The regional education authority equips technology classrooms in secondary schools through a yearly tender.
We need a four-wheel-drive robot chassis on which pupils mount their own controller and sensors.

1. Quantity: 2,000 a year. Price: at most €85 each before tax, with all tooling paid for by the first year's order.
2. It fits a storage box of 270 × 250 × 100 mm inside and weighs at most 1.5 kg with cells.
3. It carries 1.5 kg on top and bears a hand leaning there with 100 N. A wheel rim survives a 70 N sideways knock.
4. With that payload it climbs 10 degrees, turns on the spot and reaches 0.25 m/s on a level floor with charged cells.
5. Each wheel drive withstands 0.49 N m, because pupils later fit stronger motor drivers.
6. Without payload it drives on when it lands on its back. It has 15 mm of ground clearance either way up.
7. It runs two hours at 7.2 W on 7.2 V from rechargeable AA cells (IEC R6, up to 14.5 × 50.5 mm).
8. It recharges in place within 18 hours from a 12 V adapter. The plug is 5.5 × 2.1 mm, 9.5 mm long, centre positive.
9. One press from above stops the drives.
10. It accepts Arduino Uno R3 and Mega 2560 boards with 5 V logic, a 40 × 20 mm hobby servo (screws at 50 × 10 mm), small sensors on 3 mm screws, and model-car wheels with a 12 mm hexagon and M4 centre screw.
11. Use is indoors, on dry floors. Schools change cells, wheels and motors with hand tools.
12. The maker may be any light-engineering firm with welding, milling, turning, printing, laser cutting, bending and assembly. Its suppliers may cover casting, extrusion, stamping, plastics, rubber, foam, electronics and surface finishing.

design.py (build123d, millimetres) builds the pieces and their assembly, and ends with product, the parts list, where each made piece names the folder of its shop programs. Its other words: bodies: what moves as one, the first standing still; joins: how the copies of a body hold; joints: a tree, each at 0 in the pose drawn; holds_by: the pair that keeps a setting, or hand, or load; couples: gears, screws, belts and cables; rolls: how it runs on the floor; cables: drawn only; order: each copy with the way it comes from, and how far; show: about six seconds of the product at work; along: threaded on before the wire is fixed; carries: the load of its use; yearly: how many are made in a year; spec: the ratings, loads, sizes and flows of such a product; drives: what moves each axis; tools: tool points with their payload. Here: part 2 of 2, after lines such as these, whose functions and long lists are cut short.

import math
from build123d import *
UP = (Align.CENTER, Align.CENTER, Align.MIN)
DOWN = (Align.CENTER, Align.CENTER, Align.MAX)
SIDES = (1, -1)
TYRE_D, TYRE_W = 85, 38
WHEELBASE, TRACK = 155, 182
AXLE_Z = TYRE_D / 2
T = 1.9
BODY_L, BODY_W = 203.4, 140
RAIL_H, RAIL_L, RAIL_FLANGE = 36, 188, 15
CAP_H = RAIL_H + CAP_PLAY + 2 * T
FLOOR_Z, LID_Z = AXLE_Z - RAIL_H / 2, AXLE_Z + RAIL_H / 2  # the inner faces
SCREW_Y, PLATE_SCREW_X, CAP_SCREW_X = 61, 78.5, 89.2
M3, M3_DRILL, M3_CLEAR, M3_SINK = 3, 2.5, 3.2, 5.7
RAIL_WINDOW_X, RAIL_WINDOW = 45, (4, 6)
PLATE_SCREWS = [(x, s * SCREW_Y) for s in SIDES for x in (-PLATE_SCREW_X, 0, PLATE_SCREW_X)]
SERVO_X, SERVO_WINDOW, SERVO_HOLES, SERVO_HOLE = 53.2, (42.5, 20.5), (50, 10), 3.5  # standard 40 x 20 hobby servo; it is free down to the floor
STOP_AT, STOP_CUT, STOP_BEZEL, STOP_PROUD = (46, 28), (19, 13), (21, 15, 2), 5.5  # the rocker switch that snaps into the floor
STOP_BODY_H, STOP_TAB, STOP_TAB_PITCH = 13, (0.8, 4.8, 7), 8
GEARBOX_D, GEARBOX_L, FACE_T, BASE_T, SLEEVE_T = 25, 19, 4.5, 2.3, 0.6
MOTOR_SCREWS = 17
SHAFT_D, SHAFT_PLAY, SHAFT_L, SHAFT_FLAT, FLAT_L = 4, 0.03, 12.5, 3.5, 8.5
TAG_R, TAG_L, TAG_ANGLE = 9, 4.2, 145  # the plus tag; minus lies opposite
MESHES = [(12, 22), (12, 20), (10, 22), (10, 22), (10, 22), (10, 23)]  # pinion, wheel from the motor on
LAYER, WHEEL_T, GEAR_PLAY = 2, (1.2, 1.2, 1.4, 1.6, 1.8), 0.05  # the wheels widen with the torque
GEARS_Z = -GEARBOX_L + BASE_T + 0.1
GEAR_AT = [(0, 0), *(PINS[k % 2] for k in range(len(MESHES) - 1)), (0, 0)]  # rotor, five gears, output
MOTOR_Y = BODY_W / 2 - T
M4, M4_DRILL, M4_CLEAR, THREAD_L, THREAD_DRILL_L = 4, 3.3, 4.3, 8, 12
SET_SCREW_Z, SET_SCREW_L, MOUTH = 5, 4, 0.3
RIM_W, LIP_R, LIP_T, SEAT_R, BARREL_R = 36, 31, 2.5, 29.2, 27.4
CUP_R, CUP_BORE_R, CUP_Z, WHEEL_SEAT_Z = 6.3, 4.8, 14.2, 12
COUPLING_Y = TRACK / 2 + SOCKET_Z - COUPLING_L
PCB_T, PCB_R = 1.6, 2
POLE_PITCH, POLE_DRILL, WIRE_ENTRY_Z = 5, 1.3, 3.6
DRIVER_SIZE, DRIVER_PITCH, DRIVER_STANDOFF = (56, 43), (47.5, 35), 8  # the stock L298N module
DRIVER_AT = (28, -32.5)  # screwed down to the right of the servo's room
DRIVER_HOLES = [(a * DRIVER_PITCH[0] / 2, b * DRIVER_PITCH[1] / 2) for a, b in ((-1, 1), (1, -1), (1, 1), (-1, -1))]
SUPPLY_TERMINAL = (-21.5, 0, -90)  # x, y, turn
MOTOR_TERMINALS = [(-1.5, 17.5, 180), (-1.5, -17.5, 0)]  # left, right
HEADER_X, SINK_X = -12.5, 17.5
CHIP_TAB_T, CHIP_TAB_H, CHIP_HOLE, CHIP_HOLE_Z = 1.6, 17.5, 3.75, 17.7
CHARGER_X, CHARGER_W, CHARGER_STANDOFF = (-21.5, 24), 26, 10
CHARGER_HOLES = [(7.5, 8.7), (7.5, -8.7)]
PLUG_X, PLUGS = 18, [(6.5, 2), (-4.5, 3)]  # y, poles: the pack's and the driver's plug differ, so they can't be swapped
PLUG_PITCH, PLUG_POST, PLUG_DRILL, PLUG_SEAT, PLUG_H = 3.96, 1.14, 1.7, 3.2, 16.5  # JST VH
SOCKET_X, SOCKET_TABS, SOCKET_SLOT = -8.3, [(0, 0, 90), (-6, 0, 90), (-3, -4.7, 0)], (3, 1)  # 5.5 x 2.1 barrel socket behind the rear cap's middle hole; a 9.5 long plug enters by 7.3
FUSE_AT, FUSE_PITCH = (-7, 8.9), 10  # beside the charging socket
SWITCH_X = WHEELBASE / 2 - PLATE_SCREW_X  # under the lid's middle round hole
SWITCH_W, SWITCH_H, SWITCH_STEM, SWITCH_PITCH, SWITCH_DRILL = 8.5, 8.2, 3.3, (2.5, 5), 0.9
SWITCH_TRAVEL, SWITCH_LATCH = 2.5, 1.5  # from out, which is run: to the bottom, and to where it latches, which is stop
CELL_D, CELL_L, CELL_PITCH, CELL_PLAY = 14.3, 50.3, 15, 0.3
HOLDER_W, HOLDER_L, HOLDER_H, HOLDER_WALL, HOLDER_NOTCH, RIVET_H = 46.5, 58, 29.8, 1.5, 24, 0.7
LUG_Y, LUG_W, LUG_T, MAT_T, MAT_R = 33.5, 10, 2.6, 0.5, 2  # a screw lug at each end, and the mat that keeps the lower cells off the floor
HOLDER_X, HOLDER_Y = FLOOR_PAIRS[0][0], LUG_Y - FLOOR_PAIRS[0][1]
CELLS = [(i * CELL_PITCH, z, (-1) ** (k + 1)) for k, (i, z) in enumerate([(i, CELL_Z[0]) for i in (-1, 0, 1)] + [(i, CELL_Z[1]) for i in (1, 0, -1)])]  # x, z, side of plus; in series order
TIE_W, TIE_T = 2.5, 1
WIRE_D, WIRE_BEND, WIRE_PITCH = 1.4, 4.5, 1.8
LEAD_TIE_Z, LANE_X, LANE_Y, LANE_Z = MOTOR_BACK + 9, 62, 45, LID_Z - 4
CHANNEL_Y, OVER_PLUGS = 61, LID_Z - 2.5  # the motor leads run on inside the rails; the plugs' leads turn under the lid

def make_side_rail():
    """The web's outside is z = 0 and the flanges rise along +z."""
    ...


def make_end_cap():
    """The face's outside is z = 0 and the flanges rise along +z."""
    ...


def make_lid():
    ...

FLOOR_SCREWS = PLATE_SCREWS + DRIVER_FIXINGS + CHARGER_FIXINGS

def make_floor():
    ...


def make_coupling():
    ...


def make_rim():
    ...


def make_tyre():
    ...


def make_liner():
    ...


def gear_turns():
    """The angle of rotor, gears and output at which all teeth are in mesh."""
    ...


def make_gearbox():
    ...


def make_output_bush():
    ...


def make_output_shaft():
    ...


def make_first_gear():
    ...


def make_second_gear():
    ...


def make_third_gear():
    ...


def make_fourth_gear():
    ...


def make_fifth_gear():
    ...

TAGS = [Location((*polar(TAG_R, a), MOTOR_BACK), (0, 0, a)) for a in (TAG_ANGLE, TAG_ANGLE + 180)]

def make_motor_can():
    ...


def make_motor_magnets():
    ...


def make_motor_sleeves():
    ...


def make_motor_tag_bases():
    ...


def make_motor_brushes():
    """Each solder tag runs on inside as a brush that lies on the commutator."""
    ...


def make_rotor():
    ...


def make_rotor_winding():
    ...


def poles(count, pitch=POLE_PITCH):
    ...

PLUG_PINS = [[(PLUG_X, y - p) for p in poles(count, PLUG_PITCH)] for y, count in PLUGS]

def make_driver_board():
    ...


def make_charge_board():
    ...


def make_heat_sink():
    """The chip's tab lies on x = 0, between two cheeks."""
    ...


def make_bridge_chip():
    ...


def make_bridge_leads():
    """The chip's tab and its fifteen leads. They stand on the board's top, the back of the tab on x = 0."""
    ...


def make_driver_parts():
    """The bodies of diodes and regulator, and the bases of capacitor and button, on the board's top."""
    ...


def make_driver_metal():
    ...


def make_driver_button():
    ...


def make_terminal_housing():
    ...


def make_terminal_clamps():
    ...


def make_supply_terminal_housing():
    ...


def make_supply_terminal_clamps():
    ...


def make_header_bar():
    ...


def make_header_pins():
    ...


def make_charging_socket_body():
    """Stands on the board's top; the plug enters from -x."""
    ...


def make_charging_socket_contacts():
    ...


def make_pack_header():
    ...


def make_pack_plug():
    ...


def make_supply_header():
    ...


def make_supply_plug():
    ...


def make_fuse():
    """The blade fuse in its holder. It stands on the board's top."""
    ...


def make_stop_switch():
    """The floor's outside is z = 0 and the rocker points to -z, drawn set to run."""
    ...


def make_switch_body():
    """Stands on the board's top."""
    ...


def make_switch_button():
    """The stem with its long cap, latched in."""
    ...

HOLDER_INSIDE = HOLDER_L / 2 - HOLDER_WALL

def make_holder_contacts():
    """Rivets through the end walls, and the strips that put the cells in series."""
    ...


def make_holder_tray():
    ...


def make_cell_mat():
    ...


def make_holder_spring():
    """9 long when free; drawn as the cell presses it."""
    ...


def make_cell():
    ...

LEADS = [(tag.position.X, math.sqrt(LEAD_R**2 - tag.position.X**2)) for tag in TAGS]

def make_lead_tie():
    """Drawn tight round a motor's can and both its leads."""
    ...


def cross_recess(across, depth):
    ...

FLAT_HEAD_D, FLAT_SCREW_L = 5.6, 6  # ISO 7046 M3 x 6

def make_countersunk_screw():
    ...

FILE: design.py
def pan_screw(d, length, head_d, head_h):
    with BuildPart() as screw:
        Cylinder(head_d / 2, head_h, align=UP)
        fillet(screw.edges().group_by(Axis.Z)[-1], 0.55 * head_h)
        Cylinder(d / 2, length, align=DOWN)
        chamfer(screw.edges().group_by(Axis.Z)[0], 0.12 * d)
        with Locations((0, 0, head_h)):
            add(cross_recess(d, 0.6 * d), mode=Mode.SUBTRACT)
    return screw.part


def make_wheel_screw():
    return pan_screw(M4, 8, 8, 3.1)


def make_board_screw():
    return pan_screw(M3, 5, 5.6, 2.4)


def make_sink_screw():
    return pan_screw(M3, 6, 5.6, 2.4)


def make_set_screw():
    with BuildPart() as screw:
        Cylinder(M4 / 2, SET_SCREW_L, align=DOWN)
        chamfer(screw.edges().group_by(Axis.Z)[0], 0.48)
        with BuildSketch():
            RegularPolygon(1, 6, major_radius=False)
        extrude(amount=-1.56, mode=Mode.SUBTRACT)
    return screw.part


def standoff(length):
    with BuildPart() as post:
        with BuildSketch():
            RegularPolygon(2.75, 6, major_radius=False)
            Circle(M3 / 2, mode=Mode.SUBTRACT)
        extrude(amount=length)
    return post.part


def make_driver_standoff():
    return standoff(DRIVER_STANDOFF)


def make_charger_standoff():
    return standoff(CHARGER_STANDOFF)


# ---------------------------------------------------------------- places

CORNERS = {"front left": (1, 1), "front right": (1, -1), "rear right": (-1, -1), "rear left": (-1, 1)}
GEAR_TURNS = gear_turns()
FLIP = Rot(180, 0, 0)
DRIVER = Pos(*DRIVER_AT, FLOOR_Z + DRIVER_STANDOFF)
CHARGER = Pos(-WHEELBASE / 2, 0, FLOOR_Z + CHARGER_STANDOFF)
ON_DRIVER, ON_CHARGER = DRIVER * Pos(0, 0, PCB_T), CHARGER * Pos(0, 0, PCB_T)
HOLDER = Pos(HOLDER_X, HOLDER_Y, FLOOR_Z + MAT_T)
SWITCH = ON_CHARGER * Pos(SWITCH_X, 0)
STOP = Pos(*STOP_AT, FLOOR_Z - T)
PACK_PLUG, SUPPLY_PLUG = (ON_CHARGER * Pos(PLUG_X, y) for y, _ in PLUGS)


def outward(x, y):
    """A frame on the axle's height whose z points out of the nearer side and whose y is up."""
    side = math.copysign(1, y)
    return Plane((x, y, AXLE_Z), x_dir=(-side, 0, 0), z_dir=(0, side, 0)).location


def on_axles(y):
    return [outward(end * WHEELBASE / 2, side * y) for end, side in CORNERS.values()]


def gear_place(k):
    return Location((*GEAR_AT[k], GEARS_Z + (k - 1) * LAYER), GEAR_TURNS[k])


def terminal_place(board, terminal):
    return board * Location(terminal[:2], terminal[2])


MOTORS, COUPLINGS, WHEELS = on_axles(MOTOR_Y), on_axles(COUPLING_Y), on_axles(TRACK / 2)
TERMINALS = [terminal_place(ON_DRIVER, t) for t in MOTOR_TERMINALS]
SUPPLY = terminal_place(ON_DRIVER, SUPPLY_TERMINAL)
SET_SCREWS = [Location((0, s * (r + SET_SCREW_L), SET_SCREW_Z), (-90 * s, 0, 0)) for s, r in ((1, SHAFT_FLAT - SHAFT_D / 2), (-1, (SHAFT_D - SHAFT_PLAY) / 2))]
CAP_SCREWS = [(end * CAP_SCREW_X, s * SCREW_Y) for end in SIDES for s in SIDES]

if __name__ == "__main__":
    rail, cap, flat_screw, board_screw = make_side_rail(), make_end_cap(), make_countersunk_screw(), make_board_screw()
    coupling, rim, tyre, liner, wheel_screw, set_screw = make_coupling(), make_rim(), make_tyre(), make_liner(), make_wheel_screw(), make_set_screw()
    gearbox, bush, shaft, can, magnets, sleeves = make_gearbox(), make_output_bush(), make_output_shaft(), make_motor_can(), make_motor_magnets(), make_motor_sleeves()
    tag_bases, brushes, rotor, winding = make_motor_tag_bases(), make_motor_brushes(), make_rotor(), make_rotor_winding()
    first, second, third, fourth, fifth = make_first_gear(), make_second_gear(), make_third_gear(), make_fourth_gear(), make_fifth_gear()
    housing, clamps, cell, short_post, long_post = make_terminal_housing(), make_terminal_clamps(), make_cell(), make_driver_standoff(), make_charger_standoff()
    spring, lead_tie = make_holder_spring(), make_lead_tie()
    assembly = Compound(children=[
        Pos(0, 0, FLOOR_Z - T) * make_floor(),  # Floor-1
        Pos(0, 0, LID_Z) * make_lid(),  # Lid-1
        *[outward(0, s * BODY_W / 2) * FLIP * rail for s in SIDES],  # Side rail
        *[Plane((s * BODY_L / 2, 0, AXLE_Z), x_dir=(0, -s, 0), z_dir=(-s, 0, 0)).location * cap for s in SIDES],  # End cap
        *[Pos(x, y, AXLE_Z + h / 2) * flat_screw for h, holes in ((RAIL_H + 2 * T, PLATE_SCREWS), (CAP_H, CAP_SCREWS)) for x, y in holes],  # Top screw
        *[Pos(x, y, AXLE_Z - h / 2) * FLIP * flat_screw for h, holes in ((RAIL_H + 2 * T, FLOOR_SCREWS), (CAP_H, CAP_SCREWS)) for x, y in holes],  # Bottom screw
        *[at * Pos(s * MOTOR_SCREWS / 2, 0, T) * flat_screw for at in MOTORS for s in SIDES],  # Motor screw
        *[at * gearbox for at in MOTORS],  # Gearbox
        *[at * bush for at in MOTORS],  # Output bush
        *[at * shaft for at in MOTORS],  # Output shaft
        *[at * gear_place(1) * first for at in MOTORS],  # First gear
        *[at * gear_place(2) * second for at in MOTORS],  # Second gear
        *[at * gear_place(3) * third for at in MOTORS],  # Third gear
        *[at * gear_place(4) * fourth for at in MOTORS],  # Fourth gear
        *[at * gear_place(5) * fifth for at in MOTORS],  # Fifth gear
        *[at * can for at in MOTORS],  # Motor can
        *[at * magnets for at in MOTORS],  # Motor magnets
        *[at * sleeves for at in MOTORS],  # Motor sleeves
        *[at * tag_bases for at in MOTORS],  # Motor tag bases
        *[at * brushes for at in MOTORS],  # Motor brushes
        *[at * Rot(0, 0, GEAR_TURNS[0]) * rotor for at in MOTORS],  # Rotor
        *[at * Rot(0, 0, GEAR_TURNS[0]) * winding for at in MOTORS],  # Rotor winding
        *[at * Pos(0, 0, LEAD_TIE_Z) * lead_tie for at in MOTORS],  # Lead tie
        *[at * coupling for at in COUPLINGS],  # Coupling
        *[at * seat * set_screw for seat in SET_SCREWS for at in COUPLINGS],  # Set screw
        *[at * rim for at in WHEELS],  # Rim
        *[at * liner for at in WHEELS],  # Liner
        *[at * tyre for at in WHEELS],  # Tyre
        *[at * Pos(0, 0, WHEEL_SEAT_Z) * wheel_screw for at in WHEELS],  # Wheel screw
        DRIVER * make_driver_board(),  # Driver board-1
        *[DRIVER * Pos(x, y, -DRIVER_STANDOFF) * short_post for x, y in DRIVER_HOLES],  # Driver standoff
        ON_DRIVER * Pos(SINK_X, 0) * make_bridge_chip(),  # Bridge chip-1
        ON_DRIVER * Pos(SINK_X, 0) * make_bridge_leads(),  # Bridge leads-1
        ON_DRIVER * Pos(SINK_X, 0) * make_heat_sink(),  # Heat sink-1
        ON_DRIVER * make_driver_parts(),  # Driver parts-1
        ON_DRIVER * make_driver_metal(),  # Driver metal-1
        ON_DRIVER * make_driver_button(),  # Driver button-1
        ON_DRIVER * Location((SINK_X - CHIP_TAB_T, 0, CHIP_HOLE_Z), (0, -90, 0)) * make_sink_screw(),  # Sink screw-1
        ON_DRIVER * Pos(HEADER_X, 0) * make_header_bar(),  # Header bar-1
        ON_DRIVER * Pos(HEADER_X, 0) * make_header_pins(),  # Header pins-1
        SUPPLY * make_supply_terminal_housing(),  # Supply terminal housing-1
        SUPPLY * make_supply_terminal_clamps(),  # Supply terminal clamps-1
        *[at * housing for at in TERMINALS],  # Terminal housing
        *[at * clamps for at in TERMINALS],  # Terminal clamps
        CHARGER * make_charge_board(),  # Charge board-1
        *[CHARGER * Pos(x, y, -CHARGER_STANDOFF) * long_post for x, y in CHARGER_HOLES],  # Charger standoff
        ON_CHARGER * Pos(SOCKET_X, 0) * make_charging_socket_body(),  # Charging socket body-1
        ON_CHARGER * Pos(SOCKET_X, 0) * make_charging_socket_contacts(),  # Charging socket contacts-1
        PACK_PLUG * make_pack_header(),  # Pack header-1
        PACK_PLUG * make_pack_plug(),  # Pack plug-1
        SUPPLY_PLUG * make_supply_header(),  # Supply header-1
        SUPPLY_PLUG * make_supply_plug(),  # Supply plug-1
        SWITCH * make_switch_body(),  # Switch body-1
        SWITCH * make_switch_button(),  # Switch button-1
        ON_CHARGER * Pos(*FUSE_AT) * make_fuse(),  # Fuse-1
        STOP * make_stop_switch(),  # Stop switch-1
        *[at * Pos(x, y) * board_screw for at, holes in ((ON_DRIVER, DRIVER_HOLES), (ON_CHARGER, CHARGER_HOLES)) for x, y in holes],  # Board screw
        HOLDER * make_holder_tray(),  # Holder tray-1
        HOLDER * make_holder_contacts(),  # Holder contacts-1
        *[HOLDER * Location((x, -plus * (HOLDER_INSIDE - 0.62), z), (-90 * plus, 0, 0)) * spring for x, z, plus in CELLS],  # Holder spring
        *[HOLDER * Location((x, plus * (HOLDER_INSIDE - RIVET_H - CELL_L), z), (-90 * plus, 0, 0)) * cell for x, z, plus in CELLS],  # Cell
        HOLDER * Pos(0, 0, -MAT_T) * make_cell_mat(),  # Cell mat-1
        *[HOLDER * Pos(0, s * LUG_Y, LUG_T) * board_screw for s in SIDES],  # Holder screw
    ])

# ---------------------------------------------------------------- product

GEARMOTOR = "spur gearbox motor 25GA-370, 6 V, 76 rpm, 74.83:1, 0.49 N m, 0.25 A, 2.2 A stalled"
HOLDER_NAME = "battery holder 6 x AA in two layers, 58 x 46.5 x 30, two screw lugs, leads, 7.2 V"
DRIVER_NAME = "L298N dual H-bridge motor driver module 56 x 43, 5 to 35 V, 2 A a bridge, with heat sink, thermal shutdown, flyback diodes, screw terminals and 5 V logic input"
SOCKET_NAME = "DC-005 barrel socket for a 5.5 x 2.1 plug, 24 V 2.5 A"
SWITCH_NAME = "PCB latching push switch 8.5 x 8.5, self-locking, two poles, 0.5 A, long round cap"
SHEET = {"material": "aluminium 5052-H32", "finish": "aluminium"}
FLAT_SCREW = {"bought": "ISO 7046 countersunk screw M3 x 6, cross recess", "material": "steel", "finish": "zinc steel", "grams": 0.4,
              "threads": [{"male": True, "d": M3, "pitch": 0.5, "from": [0, 0, (M3 - M3_SINK) / 2], "to": [0, 0, -FLAT_SCREW_L]}]}


def part(name, material, finish, grams, **more):
    return {"bought": name, "material": material, "finish": finish, "grams": grams, **more}


def tapped(*ends):
    return [{"male": False, "d": M3, "pitch": 0.5, "from": a, "to": b} for a, b in ends]


def copies(name, *numbers):
    return [f"{name}-{n}" for n in numbers]


def spot(place, x=0, y=0, z=0):
    return (place * Pos(x, y, z)).position


def train(n):
    """The turning parts of drive n, from the rotor to the output."""
    return [f"Rotor-{n}", f"First gear-{n}", f"Second gear-{n}", f"Third gear-{n}", f"Fourth gear-{n}", f"Fifth gear-{n}", f"Output shaft-{n}"]


def gearmotor(n):
    return [f"{name}-{n}" for name in ("Gearbox", "Output bush", "Motor can", "Motor magnets", "Motor sleeves", "Motor tag bases", "Motor brushes", "Rotor winding")] + train(n)


def put(names, way, travel):
    return {"put": names, "from": way, "travel": travel}


def wire(colour, *corners):
    """A 22 AWG lead along a line of corners, each rounded."""
    corners = [Vector(c) for c in corners]
    ways = [(b - a).normalized() for a, b in zip(corners, corners[1:])]
    through = [(corners[0], ways[0])]
    for corner, before, after in zip(corners[1:], ways, ways[1:]):
        cut = WIRE_BEND * math.tan(math.radians(before.get_angle(after)) / 2)
        through += [(corner - before * cut, before), (corner + after * cut, after)]
    through.append((corners[-1], ways[-1]))
    return {"d": WIRE_D, "finish": f"{colour} plastic", "through": [["chassis", [round(v, 2) for v in at], [round(v, 3) for v in way]] for at, way in through]}


def clamp(place, pole, count=2):
    return spot(place, poles(count)[pole], 0, WIRE_ENTRY_Z)


def motor_lead(n, tag):
    """From a tag of motor n (0 is plus) along the can, under the tie, and inside the rail to the driver."""
    end, side = list(CORNERS.values())[n]
    start, goal = spot(MOTORS[n] * TAGS[tag], z=0.5 - TAG_L), clamp(TERMINALS[side < 0], tag)
    tied, outer = spot(MOTORS[n], *LEADS[tag], LEAD_TIE_Z + 2 * TIE_W), abs(start.X) > WHEELBASE / 2
    far_pole = end * (goal.X - spot(TERMINALS[side < 0]).X) < 0
    y, channel = (side * (lane + WIRE_PITCH * far_pole) for lane in (LANE_Y, CHANNEL_Y))
    high, low = LANE_Z if outer else tied.Z + 1, goal.Z + end * (WIRE_D + 0.1) / 2
    return wire(("red", "black")[tag], start, (start.X, start.Y, tied.Z), tied, (tied.X, y, high), (end * LANE_X, y, high), (end * RAIL_WINDOW_X, channel, low), (goal.X, channel, low), (goal.X, goal.Y, low))


def crimp(plug_number, pin):
    return spot(ON_CHARGER, *PLUG_PINS[plug_number][pin], PLUG_H - 5.5)


def pack_end(pole):
    """The pack's plus (0) or minus, at the holder's left end."""
    x, z, _ = CELLS[pole - 1]
    return spot(HOLDER, x, HOLDER_L / 2 + 0.3, z)


def stop_tab(side):
    return spot(STOP, side * STOP_TAB_PITCH / 2, STOP_TAB[1] / 2 - 0.5, STOP_BODY_H + 4.4)


def stop_lead():
    """From the pack's plus, under the motor leads, to the floor's stop switch."""
    start, goal = pack_end(0), stop_tab(-1)
    y = start.Y + 6
    return wire("red", start, (start.X, y, start.Z), (goal.X, y, start.Z), goal)


def pack_lead(pole):
    """Behind the holder to the two-pole plug: plus (0) from the stop switch, minus from the holder's left end."""
    end, goal = pack_end(pole), crimp(0, 1 - pole)
    start, y = ((stop_tab(1), end.Y + 6 + WIRE_PITCH), (end, end.Y + 6))[pole]
    behind = goal.X + WIRE_PITCH * (2 - pole)
    return wire(("red", "black")[pole], start, (start.X, y, end.Z), (behind, y, end.Z), (behind, goal.Y + 14, OVER_PLUGS), (goal.X, goal.Y, OVER_PLUGS), goal)


def supply_lead(pole):
    """From the three-pole plug round the holder's right end to the driver: motor supply, ground, 5 V."""
    start, goal = crimp(1, pole), clamp(SUPPLY, pole, 3)
    return wire(("red", "black", "yellow")[pole], start, (start.X, start.Y, OVER_PLUGS), (start.X + 6 * (2 - pole), goal.Y, OVER_PLUGS), (HOLDER_X, goal.Y, goal.Z), goal)


STAGES = ["rotor", *(f"gear {k}" for k in range(1, len(MESHES))), "wheel"]
DRIVES = list(enumerate(CORNERS, 1))
DRIVER_MODULE = [*(f"{name}-1" for name in ("Driver board", "Bridge chip", "Bridge leads", "Heat sink", "Sink screw", "Driver parts", "Driver metal", "Driver button", "Header bar", "Header pins",
                                            "Supply terminal housing", "Supply terminal clamps")), *copies("Terminal housing", 1, 2), *copies("Terminal clamps", 1, 2)]
ABOVE, BELOW = [0, 0, 1], [0, 0, -1]
OUT = {n: [0, CORNERS[corner][1], 0] for n, corner in DRIVES}
IN = {n: [0, -way[1], 0] for n, way in OUT.items()}


def side_group(name, rail, *motors):
    steps = [{"put": [f"Side rail-{rail}"]}]
    for n in motors:
        steps += [put(gearmotor(n), IN[n], 30), put(copies("Motor screw", 2 * n - 1, 2 * n), OUT[n], 15), {"put": [f"Lead tie-{n}"], "in_place": "tied"}]
    return [{"group": name, "steps": steps}, put([f"@{name}"], OUT[motors[0]], 70)]


def wheel_steps(n):
    return [put([f"Coupling-{n}"], OUT[n], 20), put([f"Set screw-{n}"], ABOVE, 10), put([f"Set screw-{n + 4}"], BELOW, 10),
            {"group": f"wheel {n}", "steps": [{"put": [f"Rim-{n}"]}, put([f"Liner-{n}"], OUT[n], 40), put([f"Tyre-{n}"], OUT[n], 45)]},
            put([f"@wheel {n}"], OUT[n], 40), put([f"Wheel screw-{n}"], OUT[n], 20)]


product = {
    "name": "Aluminium robot chassis",
    "yearly": 2000,
    "pieces": {
        "Floor": {"folder": "floor", **SHEET},
        "Lid": {"folder": "lid", **SHEET},
        "Side rail": {"folder": "side_rail", **SHEET},
        "End cap": {"folder": "end_cap", **SHEET},
        "Coupling": {"folder": "coupling", "material": "brass C360", "finish": "brass"},
        "Rim": {"folder": "rim", "material": "ABS", "finish": "chrome"},
        "Tyre": {"folder": "tyre", "material": "rubber NR", "finish": "black rubber"},
        "Liner": {"folder": "liner", "material": "foam", "finish": "dark grey foam"},
        "Charge board": {"folder": "charge_board", "material": "FR4", "finish": "#1670b4 plastic"},
        "Cell mat": {"folder": "cell_mat", "material": "PP", "finish": "light grey plastic"},
        "Gearbox": part(GEARMOTOR, "steel", "steel", 22, threads=tapped(*[([s * MOTOR_SCREWS / 2, 0, 0], [s * MOTOR_SCREWS / 2, 0, -FACE_T]) for s in SIDES])),
        "Output bush": part(GEARMOTOR, "bronze", "brass", 1.5),
        "Output shaft": part(GEARMOTOR, "steel", "steel", 2.6),
        "First gear": part(GEARMOTOR, "brass", "brass", 1),
        "Second gear": part(GEARMOTOR, "steel", "steel", 0.8),
        "Third gear": part(GEARMOTOR, "steel", "steel", 0.8),
        "Fourth gear": part(GEARMOTOR, "steel", "steel", 0.9),
        "Fifth gear": part(GEARMOTOR, "steel", "steel", 1),
        "Motor can": part(GEARMOTOR, "steel", "zinc steel", 19),
        "Motor magnets": part(GEARMOTOR, "ferrite", "dark grey plastic", 14),
        "Motor sleeves": part(GEARMOTOR, "sintered bronze", "bronze", 0.4),
        "Motor tag bases": part(GEARMOTOR, "PA6", "red plastic", 0.1),
        "Motor brushes": part(GEARMOTOR, "phosphor bronze", "tin", 0.3),
        "Rotor": part(GEARMOTOR, "steel", "steel", 13),
        "Rotor winding": part(GEARMOTOR, "copper", "copper", 6),
        "Driver board": part(DRIVER_NAME, "FR4", "#1670b4 plastic", 7.2),
        "Bridge chip": part(DRIVER_NAME, "epoxy", "black plastic", 1.2),
        "Bridge leads": part(DRIVER_NAME, "copper, tinned", "tin", 4.6),
        "Heat sink": part(DRIVER_NAME, "aluminium 6063-T6", "aluminium", 7.6),
        "Sink screw": part(DRIVER_NAME, "steel", "zinc steel", 0.7),
        "Driver parts": part(DRIVER_NAME, "epoxy", "black plastic", 1),
        "Driver metal": part(DRIVER_NAME, "aluminium, tinned copper", "tin", 0.6),
        "Driver button": part(DRIVER_NAME, "pom", "white plastic", 0.3),
        "Terminal housing": part(DRIVER_NAME, "pa66", "#1f8fe0 plastic", 0.52),
        "Terminal clamps": part(DRIVER_NAME, "brass, tinned", "tin", 1.24),
        "Supply terminal housing": part(DRIVER_NAME, "pa66", "#1f8fe0 plastic", 0.78),
        "Supply terminal clamps": part(DRIVER_NAME, "brass, tinned", "tin", 1.86),
        "Header bar": part(DRIVER_NAME, "pbt", "black plastic", 0.12),
        "Header pins": part(DRIVER_NAME, "brass, gold flash", "gold", 0.24),
        "Charging socket body": part(SOCKET_NAME, "pbt", "black plastic", 1.23),
        "Charging socket contacts": part(SOCKET_NAME, "brass, nickel-plated", "nickel", 0.42),
        "Pack header": part("JST B2P-VH header, 2 poles, 10 A", "pa66, tinned brass", "white plastic", 0.6),
        "Pack plug": part("JST VHR-2N plug with crimp contacts, 2 poles, 10 A", "pa66, tinned brass", "white plastic", 0.9),
        "Supply header": part("JST B3P-VH header, 3 poles, 10 A", "pa66, tinned brass", "white plastic", 0.9),
        "Supply plug": part("JST VHR-3N plug with crimp contacts, 3 poles, 10 A", "pa66, tinned brass", "white plastic", 1.2),
        "Switch body": part(SWITCH_NAME, "pa66, tinned brass", "black plastic", 0.97),
        "Switch button": part(SWITCH_NAME, "pom", "black plastic", 0.8),
        "Fuse": part("mini blade fuse 7.5 A in a PCB holder", "pa66, tinned brass", "black plastic", 2),
        "Stop switch": part("rocker switch KCD1, on-off, 6 A 250 V AC, snaps into a 19 x 13 cut-out, push-on tabs", "pa66, tinned brass", "black plastic", 4),
        "Holder tray": part(HOLDER_NAME, "PP", "black plastic", 13),
        "Holder contacts": part(HOLDER_NAME, "brass", "brass", 3),
        "Holder spring": part(HOLDER_NAME, "spring steel, nickel plated", "nickel", 0.2, flexible=True),
        "Cell": {"bought": "CELL AA", "finish": "#27348b paint", "grams": 27},
        "Lead tie": part("cable tie 2.5 x 120, nylon, 80 N", "PA6", "black plastic", 0.3, flexible=True),
        "Top screw": FLAT_SCREW,
        "Bottom screw": FLAT_SCREW,
        "Motor screw": FLAT_SCREW,
        "Wheel screw": {"bought": "ISO7045 M4x8", "finish": "zinc steel"},
        "Board screw": {"bought": "ISO7045 M3x5", "finish": "zinc steel"},
        "Holder screw": {"bought": "ISO7045 M3x5", "finish": "zinc steel"},
        "Set screw": {"bought": "ISO4026 M4x4", "finish": "blackened steel"},
        "Driver standoff": part("brass hex standoff M3 x 8, tapped through", "brass", "brass", 1.4, threads=tapped(([0, 0, 0], [0, 0, DRIVER_STANDOFF]))),
        "Charger standoff": part("brass hex standoff M3 x 10, tapped through", "brass", "brass", 1.76, threads=tapped(([0, 0, 0], [0, 0, CHARGER_STANDOFF]))),
    },
    "bodies": {
        "chassis": ["Floor-1"],
        **{f"{corner} wheel": [f"{name}-{n}" for name in ("Output shaft", "Coupling", "Set screw", "Rim", "Liner", "Tyre", "Wheel screw")] + [f"Set screw-{n + 4}"] for n, corner in DRIVES},
        **{f"{corner} rotor": [f"Rotor-{n}", f"Rotor winding-{n}"] for n, corner in DRIVES},
        **{f"{corner} {stage}": [gear] for n, corner in DRIVES for stage, gear in zip(STAGES[1:-1], train(n)[1:-1])},
        "switch": ["Switch button-1"],
    },
    "joins": [
        *[[f"Tyre-{n}", f"Rim-{n}", "glue"] for n, _ in DRIVES],
        *[[name, "Charge board-1", "solder"] for name in ("Charging socket contacts-1", "Switch body-1", "Pack header-1", "Supply header-1", "Fuse-1")],
        ["Stop switch-1", "Floor-1", "snap"],
        *[[f"{name} plug-1", f"{name} header-1", "snap"] for name in ("Pack", "Supply")],
        *[[cell, "Holder tray-1", "snap"] for cell in copies("Cell", 1, 2, 3, 4, 5, 6)],
        *[[f"Lead tie-{n}", f"Motor can-{n}", "tie"] for n, _ in DRIVES],
    ],
    "joints": [
        *[{"name": f"{corner} wheel", "type": "hinge", "on": "chassis", "moves": f"{corner} wheel", "at": list(spot(MOTORS[n - 1])), "axis": [0, 1, 0]} for n, corner in DRIVES],
        *[{"name": f"{corner} {stage}", "type": "hinge", "on": "chassis", "moves": f"{corner} {stage}", "at": list(spot(MOTORS[n - 1], *GEAR_AT[k], GEARS_Z + k * LAYER)), "axis": [0, 1, 0]}
          for n, corner in DRIVES for k, stage in enumerate(STAGES[:-1])],
        {"name": "run or charge", "type": "slide", "on": "chassis", "moves": "switch", "at": list(spot(SWITCH, z=SWITCH_H)), "axis": ABOVE, "range": [SWITCH_LATCH - SWITCH_TRAVEL, SWITCH_LATCH],
         "holds_by": ["Switch button-1", "Switch body-1"]},
    ],
    "couples": [{"follows": f"{corner} {STAGES[k]}", "drive": f"{corner} {STAGES[k + 1]}", "ratio": -MESHES[k][1] / MESHES[k][0], "between": train(n)[k:k + 2]}
                for n, corner in DRIVES for k in reversed(range(len(MESHES)))],
    "drives": [{"joint": f"{corner} wheel", "by": [f"Motor can-{n}", f"Rotor-{n}"], "rated": 0.12, "peak": 0.49, "speed": 456, "brake": False} for n, corner in DRIVES],
    "tools": [{"on": "Lid-1", "at": [0, 0, LID_Z + T], "payload_kg": 1.5}],
    "rolls": {"along": [1, 0, 0], "wheels": [[f"{corner} wheel", f"Tyre-{n}"] for n, corner in DRIVES]},
    "carries": [{"on": ["Lid-1"], "newtons": 15}],
    # Pack rail: six NiMH AA cells, 7.2 V behind 0.32 ohm; 1 A running, 4.1 A with all four motors stalled. Pack leads, plus by way of the floor's stop switch, and 10 A plug to BT1 of the charge board, whose 7.5 A blade fuse answers a short beyond it; the pack leads and the stop switch lie ahead of it.
    # Stop: the button in the lid works a 20 A load transistor. Out, that feeds J2 and the regulator; pushed in, it cuts the drives and the logic rail, and the second pole joins the pack to the charger.
    # Charge rail: any 12 V adapter in the rear socket, held to 0.18 A, which the cells bear overnight; a diode blocks a wrong polarity, and a red lamp shows the current through the lid's left round hole.
    # Motor rail: 10 A plug and supply leads from J2 of the charge board to the driver's three-pole terminal, 7.2 V. Left motors: bridge A, left terminal; right motors: bridge B, right terminal; two 22 AWG leads a motor.
    # One jammed motor takes 1.3 A and 4.3 W, until the chip's thermal shutdown opens the bridges.
    # Logic rail: a regulator of 0.3 V drop on the charge board, 5 V, 0.5 A, by the yellow lead to the driver's 5 V pole; there the buyer's controller takes it too, and drives the header.
    # A stall leaves it 5.9 V (5.4 from a spent pack), and a reversal at full speed 5.1 V for a moment. There are no brakes, encoders or sensors.
    "cables": [stop_lead(), *[pack_lead(pole) for pole in (0, 1)], *[supply_lead(pole) for pole in (0, 1, 2)], *[motor_lead(n, tag) for n in range(4) for tag in (0, 1)]],
    # Screws into metal take medium thread locker, except the lid's and the holder's, which come out to change the cells; the wheel screws have a nylon patch instead, as locker cracks ABS.
    # The motor leads are soldered before their tie. The leads' ferrules are clamped in the driver's terminals before the driver goes in.
    "order": [
        {"put": ["Floor-1"]},
        put(["Stop switch-1"], BELOW, 30),
        *side_group("left side", 1, 1, 4),
        put(copies("Bottom screw", 1, 2, 3), BELOW, 15),
        *side_group("right side", 2, 2, 3),
        put(copies("Bottom screw", 4, 5, 6), BELOW, 15),
        {"group": "driver", "steps": [
            {"put": DRIVER_MODULE},
            put(copies("Driver standoff", 1, 2, 3, 4), BELOW, 10), put(copies("Board screw", 1, 2, 3, 4), ABOVE, 30)]},
        put(["@driver"], ABOVE, 45), put(copies("Bottom screw", 7, 8), BELOW, 15),
        {"group": "charge module", "steps": [
            {"put": ["Charge board-1"]},
            put(["Pack header-1", "Supply header-1", "Fuse-1"], ABOVE, 15), put(["Charging socket body-1", "Charging socket contacts-1"], ABOVE, 15),
            put(["Switch body-1", "Switch button-1"], ABOVE, 15),
            put(copies("Charger standoff", 1, 2), BELOW, 12), put(copies("Board screw", 5, 6), ABOVE, 15)]},
        put(["@charge module"], ABOVE, 45), put(copies("Bottom screw", 9, 10), BELOW, 15),
        {"group": "pack", "steps": [{"put": ["Holder tray-1", "Holder contacts-1", *copies("Holder spring", 1, 2, 3, 4, 5, 6)]}, put(copies("Cell", 1, 2, 3), ABOVE, 20), put(copies("Cell", 4, 5, 6), BELOW, 20)]},
        put(["Cell mat-1"], ABOVE, 45), put(["@pack"], ABOVE, 45), put(copies("Holder screw", 1, 2), ABOVE, 45), put(["Pack plug-1", "Supply plug-1"], ABOVE, 25),
        put(["End cap-1"], [1, 0, 0], 25), put(["End cap-2"], [-1, 0, 0], 25),
        put(copies("Top screw", 7, 8, 9, 10), ABOVE, 15), put(copies("Bottom screw", 11, 12, 13, 14), BELOW, 15),
        *[step for n, _ in DRIVES for step in wheel_steps(n)],
        put(["Lid-1"], ABOVE, 35), put(copies("Top screw", 1, 2, 3, 4, 5, 6), ABOVE, 15),
    ],
    "show": [{"move": {"run or charge": SWITCH_LATCH}, "seconds": 0.3}, {"move": {"roll": 400}, "seconds": 1.8}, {"move": {"roll": -200}, "seconds": 2.4}, {"move": {"roll": 0}, "seconds": 1.2},
             {"move": {"run or charge": 0}, "seconds": 0.3}],
    "spec": {"size": [WHEELBASE + TYRE_D, TRACK + TYRE_W, TYRE_D], "grams": 1368, "volts": 7.2, "watts": 7.2, "run_hours": 2,
             "loads": [*[{"joint": f"{corner} wheel", "newton_metres": 0.49} for corner in CORNERS],
                       {"on": "Rim-1", "newtons": 70, "way": [0, -1, 0], "at": list(spot(WHEELS[0], 0, -LIP_R, RIM_W / 2))},  # a knock sideways against a kerb
                       {"on": "Lid-1", "newtons": 100, "way": BELOW, "at": [SERVO_X / 3, 0, LID_Z + T]}]},  # a hand leaning on the lid
}
